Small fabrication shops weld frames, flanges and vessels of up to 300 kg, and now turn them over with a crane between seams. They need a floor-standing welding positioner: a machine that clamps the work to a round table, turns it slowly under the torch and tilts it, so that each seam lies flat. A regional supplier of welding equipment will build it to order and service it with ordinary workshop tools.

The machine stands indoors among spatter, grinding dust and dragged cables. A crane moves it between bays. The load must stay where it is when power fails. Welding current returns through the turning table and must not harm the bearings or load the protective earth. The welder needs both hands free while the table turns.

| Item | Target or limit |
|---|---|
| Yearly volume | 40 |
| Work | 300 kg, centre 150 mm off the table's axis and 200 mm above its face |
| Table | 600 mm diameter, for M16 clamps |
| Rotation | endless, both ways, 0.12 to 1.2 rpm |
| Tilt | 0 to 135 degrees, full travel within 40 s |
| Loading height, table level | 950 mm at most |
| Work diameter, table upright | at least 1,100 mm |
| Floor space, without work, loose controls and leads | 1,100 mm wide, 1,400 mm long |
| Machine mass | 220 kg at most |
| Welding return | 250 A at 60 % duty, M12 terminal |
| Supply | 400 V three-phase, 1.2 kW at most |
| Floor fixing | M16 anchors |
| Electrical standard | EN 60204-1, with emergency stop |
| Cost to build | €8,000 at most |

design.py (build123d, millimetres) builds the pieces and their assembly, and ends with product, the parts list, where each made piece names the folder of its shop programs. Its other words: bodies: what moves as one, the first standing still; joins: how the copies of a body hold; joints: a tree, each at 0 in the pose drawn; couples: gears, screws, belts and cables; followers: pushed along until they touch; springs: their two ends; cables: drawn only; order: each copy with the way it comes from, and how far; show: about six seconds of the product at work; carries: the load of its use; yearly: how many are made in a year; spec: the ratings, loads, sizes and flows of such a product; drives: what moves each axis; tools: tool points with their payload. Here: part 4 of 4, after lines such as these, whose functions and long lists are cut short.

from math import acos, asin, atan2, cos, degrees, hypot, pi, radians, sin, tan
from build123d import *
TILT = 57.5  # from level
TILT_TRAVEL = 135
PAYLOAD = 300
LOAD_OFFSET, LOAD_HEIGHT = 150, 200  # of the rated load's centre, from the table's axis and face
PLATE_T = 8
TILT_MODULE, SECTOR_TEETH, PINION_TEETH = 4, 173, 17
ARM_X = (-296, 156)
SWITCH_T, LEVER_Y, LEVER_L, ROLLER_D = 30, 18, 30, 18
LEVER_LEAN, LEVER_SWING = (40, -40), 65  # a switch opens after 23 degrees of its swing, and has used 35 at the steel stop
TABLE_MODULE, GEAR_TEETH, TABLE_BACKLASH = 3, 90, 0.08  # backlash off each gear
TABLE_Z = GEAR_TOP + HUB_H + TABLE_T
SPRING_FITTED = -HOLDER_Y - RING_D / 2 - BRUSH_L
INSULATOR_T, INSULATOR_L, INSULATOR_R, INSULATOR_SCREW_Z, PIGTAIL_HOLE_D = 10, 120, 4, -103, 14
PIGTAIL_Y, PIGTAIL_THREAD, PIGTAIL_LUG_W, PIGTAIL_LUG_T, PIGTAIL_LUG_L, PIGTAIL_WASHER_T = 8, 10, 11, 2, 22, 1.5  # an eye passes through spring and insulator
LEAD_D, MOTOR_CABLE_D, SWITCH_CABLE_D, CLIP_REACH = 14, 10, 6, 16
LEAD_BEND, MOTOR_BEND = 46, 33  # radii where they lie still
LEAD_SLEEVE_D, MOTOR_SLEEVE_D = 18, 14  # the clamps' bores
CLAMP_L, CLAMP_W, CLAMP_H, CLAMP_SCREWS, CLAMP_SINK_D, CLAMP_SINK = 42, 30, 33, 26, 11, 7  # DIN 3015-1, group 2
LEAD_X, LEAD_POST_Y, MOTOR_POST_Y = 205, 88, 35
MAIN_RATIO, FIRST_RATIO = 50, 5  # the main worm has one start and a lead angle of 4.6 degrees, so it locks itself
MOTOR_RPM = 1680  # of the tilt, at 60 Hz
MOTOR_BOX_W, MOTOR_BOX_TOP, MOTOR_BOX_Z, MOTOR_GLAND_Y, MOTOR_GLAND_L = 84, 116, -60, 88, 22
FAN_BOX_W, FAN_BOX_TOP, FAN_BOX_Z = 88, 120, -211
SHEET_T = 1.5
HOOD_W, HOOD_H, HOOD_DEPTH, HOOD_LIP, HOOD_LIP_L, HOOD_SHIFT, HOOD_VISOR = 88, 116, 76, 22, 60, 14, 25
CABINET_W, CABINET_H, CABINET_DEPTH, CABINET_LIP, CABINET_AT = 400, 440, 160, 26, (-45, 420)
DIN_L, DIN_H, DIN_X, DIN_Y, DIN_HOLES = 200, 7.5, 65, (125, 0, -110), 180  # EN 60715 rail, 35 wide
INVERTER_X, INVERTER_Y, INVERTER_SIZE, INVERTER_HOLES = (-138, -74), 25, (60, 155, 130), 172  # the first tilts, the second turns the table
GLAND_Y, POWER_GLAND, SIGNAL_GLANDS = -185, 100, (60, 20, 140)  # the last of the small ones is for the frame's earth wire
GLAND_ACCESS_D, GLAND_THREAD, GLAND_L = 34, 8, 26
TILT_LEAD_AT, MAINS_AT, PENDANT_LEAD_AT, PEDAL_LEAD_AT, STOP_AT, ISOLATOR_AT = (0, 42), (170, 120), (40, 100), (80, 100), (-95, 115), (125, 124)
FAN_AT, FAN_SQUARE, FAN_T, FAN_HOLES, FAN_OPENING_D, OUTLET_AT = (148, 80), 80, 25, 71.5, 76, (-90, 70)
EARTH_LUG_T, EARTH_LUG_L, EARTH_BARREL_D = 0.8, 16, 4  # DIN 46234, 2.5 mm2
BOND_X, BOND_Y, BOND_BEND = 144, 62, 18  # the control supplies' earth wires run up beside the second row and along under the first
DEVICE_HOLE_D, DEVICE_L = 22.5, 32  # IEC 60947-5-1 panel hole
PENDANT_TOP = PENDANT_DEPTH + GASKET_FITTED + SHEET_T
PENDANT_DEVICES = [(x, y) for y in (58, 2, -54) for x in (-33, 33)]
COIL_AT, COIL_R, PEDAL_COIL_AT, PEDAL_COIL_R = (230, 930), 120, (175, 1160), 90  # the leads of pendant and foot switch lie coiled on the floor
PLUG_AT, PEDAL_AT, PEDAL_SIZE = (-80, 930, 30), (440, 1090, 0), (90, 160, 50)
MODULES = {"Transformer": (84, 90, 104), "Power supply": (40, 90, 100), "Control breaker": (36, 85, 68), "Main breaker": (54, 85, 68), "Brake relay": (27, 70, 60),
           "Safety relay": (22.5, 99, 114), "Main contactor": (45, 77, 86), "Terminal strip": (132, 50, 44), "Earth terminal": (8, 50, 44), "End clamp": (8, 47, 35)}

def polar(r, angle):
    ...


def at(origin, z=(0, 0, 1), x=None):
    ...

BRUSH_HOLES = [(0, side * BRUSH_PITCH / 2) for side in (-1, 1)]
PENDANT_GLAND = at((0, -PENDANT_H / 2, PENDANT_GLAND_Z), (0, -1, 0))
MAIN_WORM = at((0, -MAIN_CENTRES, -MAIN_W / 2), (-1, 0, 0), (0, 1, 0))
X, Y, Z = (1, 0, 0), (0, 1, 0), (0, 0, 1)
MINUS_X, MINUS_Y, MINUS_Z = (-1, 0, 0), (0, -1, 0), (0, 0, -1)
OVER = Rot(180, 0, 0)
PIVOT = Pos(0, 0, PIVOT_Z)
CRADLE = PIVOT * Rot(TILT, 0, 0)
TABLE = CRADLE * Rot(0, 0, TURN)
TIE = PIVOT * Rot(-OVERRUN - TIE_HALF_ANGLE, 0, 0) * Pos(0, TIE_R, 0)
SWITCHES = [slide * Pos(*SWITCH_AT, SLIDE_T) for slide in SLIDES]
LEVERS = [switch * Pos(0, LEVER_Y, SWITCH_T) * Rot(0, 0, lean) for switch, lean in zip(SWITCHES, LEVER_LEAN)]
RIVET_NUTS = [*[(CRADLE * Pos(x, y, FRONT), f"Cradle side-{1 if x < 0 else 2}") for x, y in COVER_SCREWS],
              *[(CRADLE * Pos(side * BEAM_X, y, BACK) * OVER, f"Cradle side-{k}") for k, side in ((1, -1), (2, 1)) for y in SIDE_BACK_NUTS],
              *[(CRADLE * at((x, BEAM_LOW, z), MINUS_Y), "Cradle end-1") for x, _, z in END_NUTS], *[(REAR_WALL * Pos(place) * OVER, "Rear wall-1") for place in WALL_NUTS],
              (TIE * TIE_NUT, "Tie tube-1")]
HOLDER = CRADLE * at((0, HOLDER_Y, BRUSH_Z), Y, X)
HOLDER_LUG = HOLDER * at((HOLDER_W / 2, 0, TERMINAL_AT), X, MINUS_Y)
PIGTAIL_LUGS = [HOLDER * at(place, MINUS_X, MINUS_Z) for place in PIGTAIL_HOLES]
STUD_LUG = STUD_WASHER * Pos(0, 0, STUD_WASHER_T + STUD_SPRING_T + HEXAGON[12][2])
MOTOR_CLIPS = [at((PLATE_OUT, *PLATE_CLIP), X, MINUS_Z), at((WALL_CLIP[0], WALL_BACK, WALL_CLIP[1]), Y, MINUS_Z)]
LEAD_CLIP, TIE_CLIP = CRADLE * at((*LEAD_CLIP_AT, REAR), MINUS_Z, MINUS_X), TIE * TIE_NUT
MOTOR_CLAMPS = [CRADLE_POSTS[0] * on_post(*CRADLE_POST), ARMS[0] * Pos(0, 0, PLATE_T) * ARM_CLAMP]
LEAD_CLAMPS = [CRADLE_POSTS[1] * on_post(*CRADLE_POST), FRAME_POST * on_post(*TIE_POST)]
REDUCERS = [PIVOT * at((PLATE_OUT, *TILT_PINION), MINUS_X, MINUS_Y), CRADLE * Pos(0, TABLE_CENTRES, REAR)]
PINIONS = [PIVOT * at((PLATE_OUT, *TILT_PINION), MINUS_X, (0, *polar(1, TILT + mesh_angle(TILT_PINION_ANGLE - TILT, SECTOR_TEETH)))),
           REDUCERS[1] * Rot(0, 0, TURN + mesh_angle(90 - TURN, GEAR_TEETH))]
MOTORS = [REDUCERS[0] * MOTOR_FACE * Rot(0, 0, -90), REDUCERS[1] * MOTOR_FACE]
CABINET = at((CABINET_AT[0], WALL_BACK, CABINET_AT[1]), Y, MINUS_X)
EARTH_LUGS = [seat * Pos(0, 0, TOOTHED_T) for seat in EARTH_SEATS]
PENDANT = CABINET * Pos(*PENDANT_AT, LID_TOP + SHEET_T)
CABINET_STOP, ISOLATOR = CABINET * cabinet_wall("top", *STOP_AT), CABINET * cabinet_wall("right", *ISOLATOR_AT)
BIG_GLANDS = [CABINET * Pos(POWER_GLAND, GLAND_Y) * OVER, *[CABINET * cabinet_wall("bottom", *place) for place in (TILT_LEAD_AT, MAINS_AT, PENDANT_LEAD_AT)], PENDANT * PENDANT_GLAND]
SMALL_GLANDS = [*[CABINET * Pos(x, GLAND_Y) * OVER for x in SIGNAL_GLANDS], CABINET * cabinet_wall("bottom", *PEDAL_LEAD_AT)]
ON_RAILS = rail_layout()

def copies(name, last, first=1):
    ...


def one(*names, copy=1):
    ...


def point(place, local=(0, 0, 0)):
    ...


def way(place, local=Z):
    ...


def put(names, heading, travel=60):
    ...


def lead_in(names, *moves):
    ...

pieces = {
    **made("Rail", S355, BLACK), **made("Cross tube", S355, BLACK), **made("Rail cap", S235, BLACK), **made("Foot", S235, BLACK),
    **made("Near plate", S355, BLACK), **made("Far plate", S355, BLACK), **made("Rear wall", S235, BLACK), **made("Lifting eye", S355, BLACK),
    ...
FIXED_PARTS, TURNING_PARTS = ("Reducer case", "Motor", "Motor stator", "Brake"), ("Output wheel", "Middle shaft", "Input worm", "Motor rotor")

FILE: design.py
bodies = {
    "frame": one("Rail"),
    "cradle": [*copies("Cradle side", 2), *copies("Cradle end", 2), *copies("Cradle cap", 4), *copies("Rib", 2), *copies("Pivot boss", 2), *copies("Pivot pin", 2), *copies("Pin screw", 2),
               *copies("Flange insert", 2), *copies("Insert screw", 2), *copies("Pivot washer", 2), *copies("Pivot screw", 2),
               *copies("Sector pad", 2), *copies("Sector screw", 6), "Sector dowel-1", *copies("Plate dowel", 2), *copies("Striker washer", 2),
               *copies("Pigtail lug", 2), *copies("Pigtail washer", 2), *copies("Pigtail screw", 2),
               *copies("Striker bolt", 2), *copies("Cover screw", 4), *copies("Back cover screw", 8), *copies("Housing screw", 6), *copies("Bracket screw", 2), *copies("Insulator screw", 2), *copies("Holder screw", 2),
               *copies("Brush spring", 2), *copies("Table reducer screw", 4), *one(*FIXED_PARTS, copy=2), *one("Housing pad", "Lead clip", "Clip screw"),
               *copies("Cradle post", 2), *copies("Cable clamp", 2), *copies("Lead clamp", 2), *copies("Clamp screw", 2), *copies("Clamp screw", 6, 5),
               *copies("Reducer bar", 2), *copies("Plate washer", 4), *copies("Plate screw", 4), *copies("Rivet nut", 14), *copies("Insulator washer", 2), *copies("Holder washer", 2),
               *one("Back plate", "Level tab", "Sector", "Striker", "Cradle cover", "Bearing housing", "Upper cup", "Lower cup", "Upper seal", "Lower seal", "Brush bracket", "Insulator",
                    "Brush holder", "Holder lug", "Lug washer", "Lug bolt", "Reducer plate", "Lower back cover", "Upper back cover", "Fan cowl"),
               "Forced fan-1"],  # spins on its own small motor inside the bought cowl
    "table": [*one("Spindle", "Upper cone", "Lower cone", "Seal sleeve", "Locknut", "Table gear", "Hub dowel", "Hub", "Faceplate", "Current ring"),
              *copies("Hub screw", 6), *copies("Faceplate screw", 6), *copies("Ring screw", 3)],
    "tilt pinion": one("Tilt pinion", "Output wheel", "Key", "End washer", "End screw"), "tilt worm": ["Middle shaft-1"], "tilt rotor": one("Motor rotor", "Input worm", "Shaft fan"),
    "table pinion": ["Table pinion-1", *one("Output wheel", "Key", "End washer", "End screw", copy=2)], "table worm": ["Middle shaft-2"], "table rotor": one("Motor rotor", "Input worm", copy=2),
    **{f"lever {k}": [f"Switch lever-{k}"] for k in (1, 2)}, **{f"brush {k}": [f"Brush-{k}"] for k in (1, 2)},
}

# Welds are MAG fillet or flare welds; the seams of cabinet and pendant are TIG-welded, the holster is spot-welded, and the frame's earth stud is stud-welded. The beads are not drawn
# The three earth studs and the faces round them are masked for coating, as are the faced seats.
# All cut edges are broken before welding or coating. The faceplate's are chamfered on the mill, and the small pieces that a hand meets are tumbled;
#   the other plates, covers and tubes and the sector's teeth are brushed at the bench to 0.3, which is not drawn
# Both open gear meshes run in adhesive grease; the table's is reached by taking off the lower back cover.
# Screws in the table, the pinion shafts, the pivots, the sector, the housing, the gearmotors and the brush gear are fitted with thread-locker.
welds = [*[("Cross tube-1", rail) for rail in copies("Rail", 2)], *[(f"{name}-{k}", f"Rail-{(k + 1) // 2}") for name in ("Rail cap", "Foot") for k in range(1, 5)],
         ("Pinion baffle-1", "Far plate-1"), ("Near plate-1", "Rail-1"), ("Far plate-1", "Rail-2"), ("Rear wall-1", "Rail cap-2"), ("Rear wall-1", "Rail cap-4"), *[(name, plate) for name in ("Rear wall-1", "Tie tube-1") for plate in ("Near plate-1", "Far plate-1")],
         *[(eye, "Near plate-1") for eye in copies("Lifting eye", 2)], *[(eye, "Far plate-1") for eye in copies("Lifting eye", 4, 3)], *[(arm, "Tie tube-1") for arm in one("Switch arm", "Stop arm", "Tie post")],
         ("Frame stud-1", "Rear wall-1"), *[(name, "Back plate-1") for name in ("Housing pad-1", *copies("Cradle post", 2))], *[(lip, "Pendant case-1") for lip in copies("Pendant lip", 2)],
         *[(name, side) for name in (*copies("Cradle end", 2), *copies("Rib", 2), "Back plate-1") for side in copies("Cradle side", 2)], *[(rib, "Back plate-1") for rib in copies("Rib", 2)],
         *[(f"Cradle cap-{k}", f"Cradle side-{(k + 1) // 2}") for k in range(1, 5)], *[(f"Pivot boss-{k}", f"Cradle side-{k}") for k in (1, 2)],
         ("Level tab-1", "Cradle side-1"), *[(pad, "Cradle side-2") for pad in copies("Sector pad", 2)],
         *[(bar, end) for bar in copies("Reducer bar", 2) for end in ("Rib-2", "Cradle end-2")], *[(lip, "Cabinet-1") for lip in copies("Cabinet lip", 2)], ("Pendant holster-1", "Cabinet lid-1")]
# The seals' rubber rims are 0.2 larger than their bores, and the dowels are m6 in H7 holes; both are drawn as fitted
presses = [*[(name, "Bearing housing-1") for name in one("Upper cup", "Lower cup", "Upper seal", "Lower seal")], *[(name, "Spindle-1") for name in one("Upper cone", "Hub dowel")],
           ("Sector dowel-1", "Sector pad-2"), *[(f"Plate dowel-{k}", f"Reducer bar-{k}") for k in (1, 2)], *[(pin, "Near plate-1") for pin in one("Flange dowel", "Diamond pin")],
           *[(pin, "Far plate-1") for pin in one("Flange dowel", "Diamond pin", copy=2)], *[(name, "Cabinet-1") for name in (*copies("Standoff", 4), *copies("Lid nut", 4), "Earth stud-1")],
           *[(f"{nut}-{4 + k}", f"{lip}-{k}") for nut, lip in (("Lid nut", "Cabinet lip"), ("Pendant nut", "Pendant lip")) for k in (1, 2)],
           *[(nut, "Pendant case-1") for nut in (*copies("Pendant nut", 4), *copies("Handle nut", 2))], *[(nut, "Mounting plate-1") for nut in copies("Mounting nut", 10)], ("Earth stud-2", "Cabinet lid-1")]
joins = [*[[a, b, "weld"] for a, b in welds], *[[a, b, "press"] for a, b in presses],
         *[[f"Rivet nut-{k}", wall, "stake"] for k, (_, wall) in enumerate(RIVET_NUTS, 1)],
         *[[name, f"DIN rail-{rail + 1}", "clamp" if "clamp" in name else "snap"] for name, (_, rail) in ON_RAILS.items()],
         *[[f"Bearing cap-{k}", f"Flange bearing-{k}", "snap"] for k in (1, 2)], ["Lid gasket-1", "Cabinet lid-1", "glue"], ["Pendant gasket-1", "Pendant face-1", "glue"],
         ["Pendant case-1", "Pendant holster-1", "rests"]]


def hinge(name, on, place, **more):
    return {"name": name, "type": "hinge", "on": on, "moves": name, "at": point(place), "axis": way(place), **more}


# The limit switches end the tilt's range; the steel stops stand one degree beyond each end
joints = [{"name": "tilt", "type": "hinge", "on": "frame", "moves": "cradle", "at": point(PIVOT), "axis": X, "range": [-TILT, TILT_TRAVEL - TILT]},
          {"name": "rotation", "type": "hinge", "on": "cradle", "moves": "table", "at": point(TABLE), "axis": way(TABLE)}]
couples = []
for k, (name, on, axis, wheel_name, teeth, sense) in enumerate((("tilt", "frame", "tilt", "Sector-1", SECTOR_TEETH, 1), ("table", "cradle", "rotation", "Table gear-1", GEAR_TEETH, -1))):
    joints += [hinge(f"{name} pinion", on, PINIONS[k]), hinge(f"{name} worm", on, REDUCERS[k] * MAIN_WORM), hinge(f"{name} rotor", on, MOTORS[k])]
    couples += [{"follows": f"{name} pinion", "drive": axis, "ratio": sense * teeth / PINION_TEETH, "between": [f"{name.capitalize()} pinion-1", wheel_name]},
                {"follows": f"{name} worm", "drive": f"{name} pinion", "ratio": MAIN_RATIO, "between": one("Middle shaft", "Output wheel", copy=k + 1), "unit": True},
                {"follows": f"{name} rotor", "drive": f"{name} worm", "ratio": FIRST_RATIO, "between": one("Input worm", "Middle shaft", copy=k + 1), "unit": True}]
    joints += [hinge(f"lever {k + 1}", "frame", LEVERS[k] if LEVER_LEAN[k] > 0 else LEVERS[k] * OVER, range=[0, LEVER_SWING]),
               {"name": f"brush {k + 1}", "type": "slide", "on": "cradle", "moves": f"brush {k + 1}", "at": point(HOLDER, (*BRUSH_HOLES[k], 0)), "axis": way(HOLDER), "range": [-6, 0]}]  # a new brush; it moves on 8 mm as it wears


def via(place, local, heading, body="frame"):
    return [body, point(place, local), way(place, heading)]


def bend(place, local, heading, toward, r, angle, body="frame"):
    """Points on an arc that sets out from that point; with a negative angle it leads up to it. The point itself is left out."""
    start = place * at(local, Vector(heading).cross(Vector(toward)), heading)
    return [via(start * Pos(0, r) * Rot(0, 0, a), (0, -r, 0), X, body) for a in range(min(angle, 0), max(angle, 0) + 1, 30) if a]


def through_gland(place, sense=1):
    """Outward through a gland, or inward."""
    return [via(place, (0, 0, z), (0, 0, sense)) for z in (-GLAND_THREAD, GLAND_L)[::sense]]


def through_clip(place, d, sense, body="frame"):
    return [via(place, (CLIP_REACH, sense * y, d / 2 + 2), (0, sense, 0), body) for y in (-8, 8)]


def through_clamp(place, sense, body="frame"):
    """Toward the loop, or away from it."""
    return [via(place, (sense * side * CLAMP_W / 2, 0, CLAMP_H / 2), (sense, 0, 0), body) for side in (-1, 1)]


def loop(clamps, *between):
    """From the frame's clamp to the cradle's."""
    return [*through_clamp(clamps[1], 1), *between, *through_clamp(clamps[0], -1, "cradle")]


def terminal_at(copy, along, edge, z):
    """On the upper (1) or lower (-1) face of a module, measured from its middle."""
    x, rail = ON_RAILS[copy]
    return (x + along, DIN_Y[rail] + edge * MODULES[copy[:-2]][1] / 2, z)


def terminal(copy, along, edge, heading, z=50):
    return via(CABINET, terminal_at(copy, along, edge, z), (0, heading, 0))


def link(start, end, z):
    """A wire from one module to another; each end is (module, place along it, edge)."""
    (ax, ay, _), (bx, by, _), edge = terminal_at(*start, z), terminal_at(*end, z), start[2]
    crown = (ax + bx) / 2, edge * (max(edge * ay, edge * by) + abs(bx - ax) / 2), z
    return [terminal(*start, edge, z), *([via(CABINET, crown, (bx - ax, 0, 0))] if edge == end[2] else []), terminal(*end, -end[2], z)]


def outgoing(x, gland, z=42):
    return [terminal("Terminal strip-1", x - ON_RAILS["Terminal strip-1"][0], -1, -1, z), *through_gland(gland)]


def at_inverter(k, along, heading, z):
    """At the terminals in an inverter's lower face."""
    return via(CABINET, (INVERTER_X[k] + along, INVERTER_Y - INVERTER_SIZE[1] / 2, z), (0, heading, 0))


def to_inverter(start, k, along, y, z, start_z=None):
    """A wire from a module, along the gangway at y under the second row, to an inverter."""
    x, _, _ = terminal_at(*start, z)
    return [terminal(*start, start[2], start_z or z), via(CABINET, (x - 18, y, z), MINUS_X), via(CABINET, (INVERTER_X[k] + along + 18, y, z), MINUS_X), at_inverter(k, along, 1, z)]


def to_supply(k, end, z):
    """A wire from the upper clamp of an earth terminal to the common side of a control supply; that end is (module, place along it, edge)."""
    x, _, _ = terminal_at(*end, z)
    return [terminal(f"Earth terminal-{k}", 0, 1, 1, 42), *[via(CABINET, (BOND_X, y, z), Y) for y in (-45, BOND_Y - BOND_BEND)],
            *[via(CABINET, (along, BOND_Y, z), MINUS_X) for along in (BOND_X - BOND_BEND, x + BOND_BEND)], terminal(*end, 1, z)]


def jumper(a, b):
    """From the tail of one pendant device to the next."""
    (ax, ay), (bx, by) = PENDANT_DEVICES[a], PENDANT_DEVICES[b]
    span, tail = hypot(bx - ax, by - ay), PENDANT_TOP - DEVICE_L
    dx, dy = 6 * (bx - ax) / span, 6 * (by - ay) / span
    return [via(PENDANT, (ax + dx, ay + dy, tail), MINUS_Z), via(PENDANT, ((ax + bx) / 2, (ay + by) / 2, tail - 22), (dx, dy, 0)), via(PENDANT, (bx - dx, by - dy, tail), Z)]


def cable(d, through, finish="black rubber"):
    return {"d": d, "finish": finish, "through": through}


WORLD, EARTH_GREEN = Location(), "#8fb52a plastic"
SIDE_GLAND = (-MOTOR_BOX_W / 2 - MOTOR_GLAND_L, MOTOR_GLAND_Y, MOTOR_BOX_Z)
CLAMP_BACK, LUG_END, SWITCH_GLAND, EARTH_LUG_END = (-CLAMP_W / 2, 0, CLAMP_H / 2), (46, 0, 8), (0, -68, SWITCH_T / 2), (EARTH_LUG_L, 0, EARTH_BARREL_D / 2 + 0.2)
END_GLAND = (0, MOTOR_GLAND_Y, MOTOR_BOX_Z - MOTOR_BOX_W / 2 - MOTOR_GLAND_L)

# Supply rails, all:
#   400 V three-phase, 6 A: plug, 4G1.5 mains lead, isolator, main breaker, main contactor, both inverters. Their rectifiers make the mains' phase order of no account.
#   Earth: the lowest rail is the earth bar that joins the six earth terminals, and each clamp or stud takes one wire. The mains lead's core has the sixth terminal to itself.
#     The first two take a motor's core below and its inverter's wire above; from the other three, 2.5 mm2 wires go to the studs of lid, frame and cabinet.
#     The upper clamps of the fourth and fifth earth the common side of the 230 V and of the 24 V supply, as EN 60204-1 asks.
#     Coils and inverter inputs lie on that side and contacts in the other, so an earth fault blows the transformer's fuse or shuts the 24 V down, and starts nothing.
#   230 V, 0.7 A: control breaker and 160 VA transformer; it feeds the contacts of both brake relays, the forced fan and the 24 V supply.
#   24 V, 1.5 A: safety relay, limit switches, pendant, foot switch and cabinet fan; and, through the safety relay's contacts, the coils of the main contactor and of both brake relays.
# Tilt motor (0.8 A): Inverter-1 (1.3 A), with its brake (Brake relay-1) in one screened 7G1 cable.
# Rotation motor (0.8 A): Inverter-2 (1.3 A), with its brake (Brake relay-2) and forced fan (transformer) in one screened 8G0.75 cable.
# Brakes: each relay's coil runs through the brake contact of its own inverter, which closes only while that motor has torque. A stop, a limit or a trip lets the springs apply that brake.
# Limit switches: each opens the input of Inverter-1 that permits its direction, on a 2 x 0.75 cable. There are no encoders; the display shows the frequency of Inverter-2.
# Pendant, on an 18 x 0.25 lead: the tilt switch jogs Inverter-1; knob and direction switch set Inverter-2, which runs while the foot switch (2 x 0.75 cable) is held.
# Stop buttons, on pendant and cabinet: in series on the safety relay, which drops the main contactor and both brake relays.
#   The reset button is in series with the direction switch's centre contact, so that a reset never starts the table.
# Welding return, 250 A at 60 % duty: faceplate, hub, gear, spindle, current ring, two brushes with 16 mm2 pigtails, holder, 50 mm2 lead, and a stud that is insulated from the frame.
#   The lead's lug lies on a brass nut, under a spring washer and a second nut; no contact pressure passes through the bushes.
# The motor cable and the welding lead hang in loops between frame and cradle. Each wears a silicone-coated glass sleeve, and is held at both ends by a clamp that aims it in the plane of the swing.
#   The motor cable has 500 mm between its clamps, of which full tilt needs 420, and swings outboard of the cradle. The lead has 510 mm for 476, and stays 35 mm or more behind the cradle's back.
# The lid's earth wire is long enough to stand the lid on the floor.
MOTOR_LOOP = loop(MOTOR_CLAMPS, via(WORLD, (ARM_X[0] + PLATE_T + CLAMP_H / 2, 225, 455), MINUS_Y))
LEAD_LOOP = loop(LEAD_CLAMPS, via(WORLD, (LEAD_X, 325, 552), (0, -1, -0.25)), via(CRADLE, (LEAD_X, -55, -185), (0, 0.6, 1), "cradle"))
cables = [
    cable(MOTOR_CABLE_D, [*outgoing(POWER_GLAND, BIG_GLANDS[0]), via(WORLD, (-170, 540, 290), (-0.5, -0.1, 1)), via(TIE, (-271, 60, 20), (0, -0.3, 1)), via(TIE, (-271, -18, 60), (0, -1, -0.3)), *MOTOR_LOOP,
                          *bend(MOTOR_CLAMPS[0], CLAMP_BACK, MINUS_X, (0, -1, -0.6), MOTOR_BEND, 180, "cradle"), *bend(MOTORS[1], SIDE_GLAND, X, (0, -1, 1), MOTOR_BEND, -90, "cradle"), via(MOTORS[1], SIDE_GLAND, X, "cradle")]),
    cable(MOTOR_SLEEVE_D, MOTOR_LOOP),
    cable(7, [via(MOTORS[1], END_GLAND, MINUS_Z, "cradle"), via(MOTORS[1], (0, MOTOR_GLAND_Y, FAN_BOX_Z + FAN_BOX_W / 2), MINUS_Z, "cradle")]),
    cable(MOTOR_CABLE_D, [*outgoing(TILT_LEAD_AT[0], BIG_GLANDS[1]), via(WORLD, (50, 650, 110), X), *through_clip(MOTOR_CLIPS[1], MOTOR_CABLE_D, -1),
                          via(WORLD, (345, 638, 116), X), via(WORLD, (392, 590, 116), MINUS_Y), *through_clip(MOTOR_CLIPS[0], MOTOR_CABLE_D, -1),
                          via(WORLD, (390, 388, 170), (0.7, -0.3, 1)), via(MOTORS[0], END_GLAND, Z)]),
    cable(SWITCH_CABLE_D, [*outgoing(SIGNAL_GLANDS[0], SMALL_GLANDS[0]), via(WORLD, (-112, 530, 290), (-0.2, -0.2, 1)), via(WORLD, (-205, 490, 480), (-0.4, -0.5, 1)), *through_clip(TIE_CLIP, SWITCH_CABLE_D, -1),
                           *bend(SWITCHES[0], SWITCH_GLAND, Y, (0.5, 0, 1), 20, -90), via(SWITCHES[0], SWITCH_GLAND, Y)]),
    cable(SWITCH_CABLE_D, [*outgoing(SIGNAL_GLANDS[1], SMALL_GLANDS[1]), via(WORLD, (-65, 555, 280), Z), via(WORLD, (-40, 560, 500), (0.4, 0, 1)), via(WORLD, (70, 535, 630), (1, -0.5, 0.7)),
                           via(WORLD, (127, 420, 675), MINUS_Y), via(SWITCHES[1], SWITCH_GLAND, Y)]),
    cable(LEAD_D, [via(STUD_LUG, LUG_END, X), *bend(STUD_LUG, LUG_END, X, Z, LEAD_BEND, 90), *LEAD_LOOP, *bend(LEAD_CLAMPS[0], CLAMP_BACK, MINUS_X, Z, LEAD_BEND, 90, "cradle"),
                   *bend(LEAD_CLAMPS[0] * Pos(CLAMP_BACK), (-LEAD_BEND, 0, LEAD_BEND), Z, (0.75, 1, 0), LEAD_BEND, 90, "cradle"), *through_clip(LEAD_CLIP, LEAD_D, -1, "cradle"),
                   via(CRADLE, (102, 8, -62), (-0.7, -1, -0.1), "cradle"), via(CRADLE, (76, -21, -67), (-0.9, -1, -0.3), "cradle"), via(CRADLE, (53, -42, -81), (-1, -0.7, -1), "cradle"),
                   via(HOLDER_LUG, LUG_END, MINUS_X, "cradle")]),
    cable(LEAD_SLEEVE_D, LEAD_LOOP),
    *[cable(6, [via(HOLDER, (x, y, SPRING_FITTED), MINUS_Z, "cradle"), via(HOLDER, (x, y, -INSULATOR_T - 4), MINUS_Z, "cradle"), via(HOLDER, (-24, y, -38), MINUS_X, "cradle"),
                via(HOLDER, (-44, 0.7 * y, -18), Z, "cradle"), via(lug, (PIGTAIL_LUG_L, 0, 4.2), MINUS_X, "cradle")], "copper") for (x, y), lug in zip(BRUSH_HOLES, PIGTAIL_LUGS)],
    cable(6, [*outgoing(PEDAL_LEAD_AT[0], SMALL_GLANDS[3], 48), via(WORLD, (-95, 790, 35), (0.5, 1, -0.8)), via(WORLD, (10, 860, 3), (1, 0.4, 0)), via(WORLD, (85, 940, 3), Y),
              *[via(Pos(*PEDAL_COIL_AT, 3), (*polar(PEDAL_COIL_R, angle), (180 - angle) / 60), (*polar(1, angle - 90), 0)) for angle in range(180, -1441, -45)],
              via(Pos(PEDAL_AT), (-60, -60, 10), X), via(Pos(PEDAL_AT), (0, -20, PEDAL_SIZE[2] / 2), Y)]),
    cable(10, [via(WORLD, PLUG_AT, MINUS_X), via(WORLD, (-150, 860, 8), (-0.3, -1, 0)), via(WORLD, (-205, 755, 60), (-0.3, -0.6, 1)), *through_gland(BIG_GLANDS[2], -1), via(CABINET, (MAINS_AT[0], ISOLATOR_AT[0] - 25, MAINS_AT[1]), Y)]),
    cable(9, [*outgoing(PENDANT_LEAD_AT[0], BIG_GLANDS[3], 48), via(WORLD, (40, 780, 35), (1, 0.5, -0.5)),
              *[via(Pos(*COIL_AT, 5), (*polar(COIL_R, angle), (angle + 90) / 36), (*polar(1, angle + 90), 0)) for angle in range(-90, 541, 45)], via(PENDANT * PENDANT_GLAND, (0, 0, 160), MINUS_Z),
              *through_gland(BIG_GLANDS[4], -1), via(PENDANT, (22, -57, 39), (1, 1, 0.2))]),
    *[cable(3, jumper(a, b), "blue plastic") for a, b in ((5, 4), (4, 2), (2, 3), (3, 1), (1, 0))],
    cable(5, [via(CABINET, (MAINS_AT[0], ISOLATOR_AT[0] + 25, ISOLATOR_AT[1]), Y), via(CABINET, (156, 200, 85), (-0.4, 0, -1)), terminal("Main breaker-1", 17, 1, -1)]),
    *[cable(4, link(*wire)) for wire in (
        (("Main breaker-1", 12, -1), ("Main contactor-1", 12, 1), 50), (("Main breaker-1", -17, -1), ("Control breaker-1", 12, 1), 50), (("Control breaker-1", -10, 1), ("Transformer-1", 30, -1), 35))],
    *[cable(4, to_inverter(("Main contactor-1", 15 - 10 * k, -1), k, -20, -76, 90 - 6 * k)) for k in (0, 1)],
    *[cable(5, [at_inverter(k, -20, -1, 52), via(CABINET, (INVERTER_X[k] - 20, -120, 48 - 8 * k), MINUS_Y), via(CABINET, (-50, -170, 44 - 12 * k), X), terminal("Terminal strip-1", -60, -1, 1, 44 - 12 * k)])
      for k in (0, 1)],
    *[cable(3, link(*wire), "red plastic") for wire in (
        (("Transformer-1", 25, 1), ("Power supply-1", 0, 1), 45), (("Transformer-1", -34, -1), ("Brake relay-1", -6, 1), 35), (("Transformer-1", -6, -1), ("Brake relay-2", -6, 1), 35),
        (("Brake relay-1", -6, -1), ("Terminal strip-1", -58, 1), 35), (("Brake relay-2", -6, -1), ("Terminal strip-1", -31, 1), 35))],
    *[cable(3, link(*wire), "blue plastic") for wire in (
        (("Power supply-1", -12, -1), ("Safety relay-1", 5, 1), 75), (("Safety relay-1", 5, -1), ("Main contactor-1", -14, -1), 72), (("Safety relay-1", 0, -1), ("Terminal strip-1", -1, 1), 35),
        (("Safety relay-1", -5, 1), ("Brake relay-1", 6, 1), 55), (("Safety relay-1", 3, 1), ("Brake relay-2", 6, 1), 47))],
    *[cable(3, to_inverter((f"Brake relay-{k + 1}", 6, -1), k, 20, -68, 64 - 5 * k), "blue plastic") for k in (0, 1)],
    *[cable(3, to_inverter(("Terminal strip-1", -14 - 30 * k, 1), k, 6, -70, 53 - 4 * k, 47 - 4 * k), "blue plastic") for k in (0, 1)],
    *[cable(2.5, [via(CABINET_STOP, (lead, 0, -DEVICE_L), MINUS_Z), via(CABINET, (-55, 145, 137 + lead), (1, -0.6, 0)), via(CABINET, (20, 98, 133 + lead), (1, -0.8, -0.2)),
                  terminal("Safety relay-1", 0, 1, -1, 108 + lead)], "blue plastic") for lead in (-3, 3)],
    *[cable(2, [via(CABINET, (-CABINET_W / 2 + SHEET_T + FAN_T, FAN_AT[0] + 36, FAN_AT[1] - 20 + lead), X), via(CABINET, (0, 200, 70 + lead), X), terminal("Power supply-1", -10, 1, -1, 70 + lead)], finish)
      for lead, finish in ((-2, "red plastic"), (2, "blue plastic"))],
    *[cable(EARTH_BARREL_D, [terminal(f"Earth terminal-{k}", 0, -1, -1, 42), *onward], EARTH_GREEN) for k, onward in enumerate((
        [via(BIG_GLANDS[0], (0, 0, -GLAND_THREAD), Z)],
        [via(CABINET, (90, -190, 44), MINUS_X), via(CABINET, (20, -192, 44), MINUS_X), via(BIG_GLANDS[1], (0, 0, -GLAND_THREAD), Z)],
        [via(CABINET, (122, -165, 75), (-0.1, 0, 1)), via(CABINET, (70, -170, 125), MINUS_X), via(CABINET, (-80, -170, 135), MINUS_X), via(CABINET, (-110, -140, 130), Y),
         via(CABINET, (-80, -110, 125), X), via(CABINET, (30, -135, 140), (1, -0.3, 0.3)), via(EARTH_LUGS[1], EARTH_LUG_END, MINUS_X)],
        [*through_gland(SMALL_GLANDS[2]), *bend(SMALL_GLANDS[2], (0, 0, GLAND_L), Z, X, 13, 120), via(EARTH_LUGS[2], EARTH_LUG_END, MINUS_X)],
        [*bend(EARTH_LUGS[0], EARTH_LUG_END, MINUS_X, (0, -0.4, 1), 13, -180), via(EARTH_LUGS[0], EARTH_LUG_END, MINUS_X)],
        [via(BIG_GLANDS[2], (0, 0, -GLAND_THREAD), Z)]), 1)],
    *[cable(EARTH_BARREL_D, to_inverter((f"Earth terminal-{2 - k}", 0, 1), k, -12, -69, 43 - 4 * k), EARTH_GREEN) for k in (0, 1)],
    *[cable(EARTH_BARREL_D, to_supply(*wire), EARTH_GREEN) for wire in ((4, ("Transformer-1", 16, -1), 26), (5, ("Power supply-1", 4, -1), 42))],
]

NORMAL, UNDER, UPHILL, DOWNHILL = way(CRADLE), way(CRADLE, MINUS_Z), way(CRADLE, Y), way(CRADLE, MINUS_Y)


def gearmotor(k, pinion, *fan_parts):
    """The keyed pinion shaft goes into the hollow output."""
    place = PINIONS[k - 1]
    return [{"put": [*one(*FIXED_PARTS, *TURNING_PARTS, copy=k), *one(*fan_parts)]},
            {"group": f"keyed shaft {k}", "steps": [{"put": [pinion]}, put(f"Key-{k}", way(place, X), 20)]}, put(f"@keyed shaft {k}", way(place), 130),
            put(f"End washer-{k}", way(place, MINUS_Z), 20), put(f"End screw-{k}", way(place, MINUS_Z), 40)]


def cable_clamp(name, half, screw, heading):
    return [put(f"{name}-{half}", heading, 20), put(f"{name}-{half + 1}", heading, 20), put(copies("Clamp screw", screw + 1, screw), heading, 45)]


def earth_point(k, *moves):
    return [lead_in([name], *moves) for name in one("Earth washer", "Earth lug", "Earth nut", copy=k)]


def lip_nuts(name):
    """Each goes in through the box's mouth, and is pressed into a lip from behind."""
    return [lead_in([f"{name}-{k}" for k in numbers], (0, -10, 0), inward, (0, 30, 0)) for numbers, inward in (((1, 3), (0, 0, 30)), ((2, 4), (0, 0, -30)), ((5,), (-30, 0, 0)), ((6,), (30, 0, 0)))]


order = [
    {"group": "frame", "steps": [
        {"put": ["Rail-1"]}, put("Cross tube-1", X), put("Rail-2", X), put(["Rail cap-1", "Rail cap-3"], MINUS_Y), put(["Rail cap-2", "Rail cap-4"], Y), put(copies("Foot", 4), MINUS_Z),
        put("Near plate-1", Z),
        {"group": "tie", "steps": [{"put": ["Tie tube-1"]}, put("Switch arm-1", MINUS_X), put("Stop arm-1", X, 200), put("Tie post-1", way(TIE), 20)]}, put("@tie", X), put("Far plate-1", X),
        put("Pinion baffle-1", MINUS_X, 20), put("Rear wall-1", Y), put("Frame stud-1", MINUS_Y, 20), put(copies("Lifting eye", 2), MINUS_X), put(copies("Lifting eye", 4, 3), X)]},
    {"put": ["@frame"]}, put(copies("Rivet nut", 19, 15), Y, 20), put("Rivet nut-20", way(TIE_CLIP), 20),
    put(one("Flange dowel", "Diamond pin"), MINUS_X, 20), put(one("Flange dowel", "Diamond pin", copy=2), X, 20),
    {"group": "tilt drive", "steps": gearmotor(1, "Tilt pinion-1", "Plain cowl", "Shaft fan")}, put("@tilt drive", X, 100), put(copies("Tilt reducer screw", 4), MINUS_X, 110),
    *[step for k, inward in ((1, X), (2, MINUS_X)) for step in (
        put(f"Switch bracket-{k}", inward, 20), put(copies("Setting washer", 2 * k, 2 * k - 1), inward, 20), put(copies("Setting screw", 2 * k, 2 * k - 1), inward, 30),
        put(one("Limit switch", "Switch lever", copy=k), inward, 40), put(copies("Switch screw", 2 * k, 2 * k - 1), inward, 45))],
    put("Cable clip-1", X, 20), put("Clip screw-2", X, 20), put("Cable clip-2", Y, 20), put("Wall clip screw-1", Y, 20), *[put(name, way(TIE_CLIP), 20) for name in ("Tie clip-1", "Wall clip screw-2")],
    *earth_point(3, (0, -60, 0)),
    put("Stud bush-1", Y, 20), put("Stud bush-2", MINUS_Y, 60), put("Return stud-1", Y, 60),
    *[put(name, MINUS_Y, 45) for name in (*one("Stud washer", "Stud spring washer", "Stud nut", "Stud lug"), *one("Stud spring washer", "Stud nut", copy=2))], put("Wing nut-1", Y, 40),
    {"group": "cradle", "steps": [
        {"put": ["Cradle side-1"]}, put("Pivot boss-1", MINUS_X, 90), put(copies("Cradle end", 2), X), put("Cradle side-2", X), put("Pivot boss-2", X, 90),
        put(["Cradle cap-1", "Cradle cap-3"], DOWNHILL), put(["Cradle cap-2", "Cradle cap-4"], UPHILL), put("Back plate-1", UNDER), put("Housing pad-1", NORMAL, 100),
        put(copies("Rib", 2), NORMAL, 100), put(copies("Cradle post", 2), UNDER, 20),
        put(copies("Reducer bar", 2), NORMAL, 100), put("Level tab-1", MINUS_X), put(copies("Sector pad", 2), X), put(copies("Plate dowel", 2), UNDER, 30),
        put(copies("Rivet nut", 4), NORMAL, 20), put(copies("Rivet nut", 12, 5), UNDER, 20), put(copies("Rivet nut", 14, 13), DOWNHILL, 20), put(one("Lower back cover", "Upper back cover"), UNDER, 20), put(copies("Back cover screw", 8), UNDER, 20),
        {"group": "spindle", "steps": [  # a tube backs the upper cone while the spindle is pressed through it
            {"put": ["Bearing housing-1"]}, put(one("Upper cup", "Upper cone"), NORMAL), put("Upper seal-1", NORMAL), put("Spindle-1", NORMAL, 170), put(one("Lower cup", "Lower cone"), UNDER, 80),
            put("Seal sleeve-1", UNDER), put("Lower seal-1", UNDER), put("Locknut-1", UNDER), put("Hub dowel-1", NORMAL, 100)]},
        put("@spindle", NORMAL, 200), put(copies("Housing screw", 6), NORMAL, 90),
        put("Current ring-1", UNDER), put(copies("Ring screw", 3), UNDER), put("Brush bracket-1", UNDER), put(copies("Bracket screw", 2), UNDER),
        {"group": "brush gear", "steps": [
            {"put": ["Brush holder-1"]}, put(copies("Brush", 2), DOWNHILL), put(copies("Brush spring", 2), DOWNHILL), put("Insulator-1", DOWNHILL),
            put(copies("Holder washer", 2), DOWNHILL), put(copies("Holder screw", 2), DOWNHILL), put("Holder lug-1", X), put("Lug washer-1", X), put("Lug bolt-1", X),
            put(copies("Pigtail lug", 2), MINUS_X), put(copies("Pigtail washer", 2), MINUS_X), put(copies("Pigtail screw", 2), MINUS_X)]},
        put("@brush gear", DOWNHILL), put(copies("Insulator washer", 2), DOWNHILL), put(copies("Insulator screw", 2), DOWNHILL),
        put("Lead clip-1", UNDER, 20), put("Clip screw-1", UNDER, 20), *cable_clamp("Cable clamp", 1, 1, MINUS_X), *cable_clamp("Lead clamp", 1, 5, MINUS_X),
        put("Sector dowel-1", X), put("Sector-1", X), put(copies("Sector screw", 6), X), put("Striker-1", DOWNHILL), put(copies("Striker washer", 2), DOWNHILL), put(copies("Striker bolt", 2), DOWNHILL)]},
    put("@cradle", NORMAL, 600), put("Pivot pin-1", MINUS_X, 170), put("Pivot pin-2", X, 170), put(copies("Pin screw", 2), NORMAL, 30),
    *[step for k, out, inward in ((1, MINUS_X, X), (2, X, MINUS_X)) for step in (
        put(one("Flange bearing", "Flange insert", copy=k), out), put(copies("Flange washer", 4 * k, 4 * k - 3), out, 30), put(copies("Flange bolt", 4 * k, 4 * k - 3), out, 45),
        put(copies("Nut washer", 4 * k, 4 * k - 3), inward, 20), put(copies("Flange nut", 4 * k, 4 * k - 3), inward, 20), put(f"Pivot washer-{k}", out, 15), put(f"Pivot screw-{k}", out, 25),
        put(f"Insert screw-{k}", UPHILL, 15), put(f"Bearing cap-{k}", out, 30))],
    put("Table gear-1", NORMAL, 120),
    {"group": "table drive", "steps": [*gearmotor(2, "Table pinion-1", "Fan cowl", "Forced fan"), put("Reducer plate-1", NORMAL, 100), put(copies("Table reducer screw", 4), NORMAL, 90)]},
    lead_in(["@table drive"], [110 * v for v in UNDER], [700 * v for v in UPHILL]), put(copies("Plate washer", 4), UNDER, 20), put(copies("Plate screw", 4), UNDER, 30),
    put("Cradle cover-1", NORMAL, 90), put(copies("Cover screw", 4), NORMAL, 20), put("Hub-1", NORMAL, 90), put(copies("Hub screw", 6), NORMAL, 100),
    put("Faceplate-1", NORMAL, 30), put(copies("Faceplate screw", 6), NORMAL, 40),
    lead_in(["Pinion guard-1"], (2 - HOOD_DEPTH, 0, 0), (0, 0, 300)), put(copies("Pinion guard screw", 4), MINUS_X, 90), put("Drive guard-1", X, 200), put(copies("Guard screw", 5), X, 20),
    *cable_clamp("Cable clamp", 3, 3, X), *cable_clamp("Lead clamp", 3, 7, MINUS_X),
    {"group": "cabinet", "steps": [
        {"put": ["Cabinet-1"]}, put(copies("Cabinet lip", 2), Y, 10), put([*copies("Standoff", 4), "Earth stud-1"], MINUS_Y, 20), *earth_point(1, (0, 30, 0), (0, 0, 30), (0, 140, 0)),
        *lip_nuts("Lid nut"),
        put(["Power gland-1", *copies("Signal gland", 3)], MINUS_Y, 20),
        lead_in(["Power gland nut-1", *copies("Signal gland nut", 3)], (0, 30, 0), (0, 0, 30), (0, 140, 0))]},
    put("@cabinet", Y), put(copies("Cabinet screw", 4), Y, 20),
    {"group": "switchgear", "steps": [
        {"put": ["Mounting plate-1"]}, put(copies("Mounting nut", 10), MINUS_Y, 10), put(copies("DIN rail", 3), Y, 20), put(copies("DIN screw", 6), Y, 20),
        *[put(module, Y, 120) for module in ON_RAILS if "clamp" not in module],
        *[lead_in([f"End clamp-{k}" for k in range(first, 7, 2)], (slide, 0, 0), (0, 140, 0)) for first, slide in ((1, 12), (2, -45))],
        put(copies("Inverter", 2), Y, 140), put(copies("Inverter screw", 4), Y, 20)]},
    put("@switchgear", Y, 170), put(copies("Mounting screw", 4), Y, 20), lead_in(["Cabinet fan-1"], (-30, 0, 0), (0, 140, 0)),
    put(one("Air filter", "Filter mat"), X, 20), put(copies("Fan screw", 4), X, 50), lead_in(copies("Fan nut", 4), (-15, 0, 0), (0, 130, 0)),
    put(one("Air filter", "Filter mat", copy=2), MINUS_X, 20), put(copies("Filter screw", 4), MINUS_X, 30), lead_in(copies("Filter nut", 4), (26, 0, 0), (0, 140, 0)),
    lead_in(["Isolator-1"], (28, 0, 0), (0, 80, 0)), put("Isolator handle-1", MINUS_X, 40), put("Stop button-2", Z, 40), put("Device nut-7", MINUS_Z, 32),
    put([*copies("Power gland", 4, 2), "Signal gland-4"], MINUS_Z, 20), lead_in([*copies("Power gland nut", 4, 2), "Signal gland nut-4"], (0, 0, 45), (15, 0, 0), (0, 140, 0)),
    {"group": "lid", "steps": [
        {"put": ["Cabinet lid-1"]}, put("Earth stud-2", Y, 20), put("Pendant holster-1", Y, 20), put("Lid gasket-1", MINUS_Y, 20), *earth_point(2, (0, -20, 0))]},
    put("@lid", Y, 30), put(copies("Lid screw", 6), Y, 20),
    {"group": "pendant", "steps": [
        {"put": ["Pendant case-1"]}, put(copies("Pendant lip", 2), Y, 10), *lip_nuts("Pendant nut"),
        lead_in(copies("Handle nut", 2), (0, 0, -30), (0, 50, 0)), put("Pendant handle-1", Z, 20), put(copies("Handle screw", 2), Z, 50),
        put("Power gland-5", MINUS_Z, 20), lead_in(["Power gland nut-5"], (0, 0, 30), (0, 70, 0)),
        {"group": "panel", "steps": [
            {"put": ["Pendant face-1"]}, put(one("Speed display", "Speed knob", "Direction switch", "Tilt switch", "Reset button", "Stop button"), Y, 40), put(copies("Device nut", 6), MINUS_Y, 40),
            put("Pendant gasket-1", MINUS_Y, 40)]},
        put("@panel", Y, 40), put(copies("Pendant screw", 6), Y, 20)]},
    put("@pendant", Z, 160), put(one("Mains plug", "Foot switch"), Z, 30),
]

TILT_RATIO = MAIN_RATIO * FIRST_RATIO * SECTOR_TEETH / PINION_TEETH
product = {
    "name": "Welding positioner kg",
    "yearly": 40,
    "pieces": pieces,
    "bodies": bodies,
    "joins": joins,
    "joints": joints,
    "couples": couples,
    "followers": [{"joint": "lever 1", "between": ["Switch lever-1", "Level tab-1"], "toward": -1}, {"joint": "lever 2", "between": ["Switch lever-2", "Striker-1"], "toward": -1},
                  *[{"joint": f"brush {k}", "between": [f"Brush-{k}", "Current ring-1"], "toward": 1} for k in (1, 2)]],
    "springs": [{"copy": f"Brush spring-{k + 1}", "from": ["cradle", point(HOLDER, (x, y, 0))], "to": [f"brush {k + 1}", point(HOLDER, (x, y, SPRING_FITTED))]} for k, (x, y) in enumerate(BRUSH_HOLES)],
    # Rated: 250 W gives 1.42 N m at 1680 rpm; through 250:1 at 45 % that is the reducer's own rating, 160 N m, and the spur stage passes 95 %.
    # Peak: each inverter limits its motor to the same 1.42 N m. Below 5 Hz the tilt's allows 2.1 N m, of which the worms then pass about 30 %: 158 N m.
    # The tilt runs only while its switch is held
    "drives": [{"joint": "tilt", "by": one("Motor", "Motor rotor"), "rated": 1500, "peak": 1500, "speed": round(6 * MOTOR_RPM / TILT_RATIO, 1), "brake": True},
               {"joint": "rotation", "by": one("Motor", "Motor rotor", copy=2), "rated": 800, "peak": 800, "speed": 7.2, "brake": True}],
    "tools": [{"on": "Faceplate-1", "at": point(TABLE, (0, 0, TABLE_Z)), "payload_kg": PAYLOAD}],
    "carries": [{"on": ["Faceplate-1"], "newtons": round(PAYLOAD * 9.81)}],
    "cables": cables,
    "order": order,
    "show": [{"move": {"tilt": -TILT}, "seconds": 1.2}, {"move": {"tilt": 45 - TILT, "rotation": 60}, "seconds": 1}, {"move": {"rotation": 300}, "seconds": 2, "steady": True},
             {"move": {"tilt": TILT_TRAVEL - TILT, "rotation": 360}, "seconds": 1.4}, {"move": {"tilt": 0}, "seconds": 1}],
    "spec": {"grams": 220000, "volts": 400, "watts": 1200, "mates": [["Return stud-1", "M12"]],
             "loads": [{"joint": "tilt", "newton_metres": 1050}, {"joint": "rotation", "newton_metres": 440},
                       {"on": "Faceplate-1", "newtons": round(PAYLOAD * 9.81), "way": MINUS_Z, "at": point(TABLE, (LOAD_OFFSET, 0, TABLE_Z + LOAD_HEIGHT))}]},
}
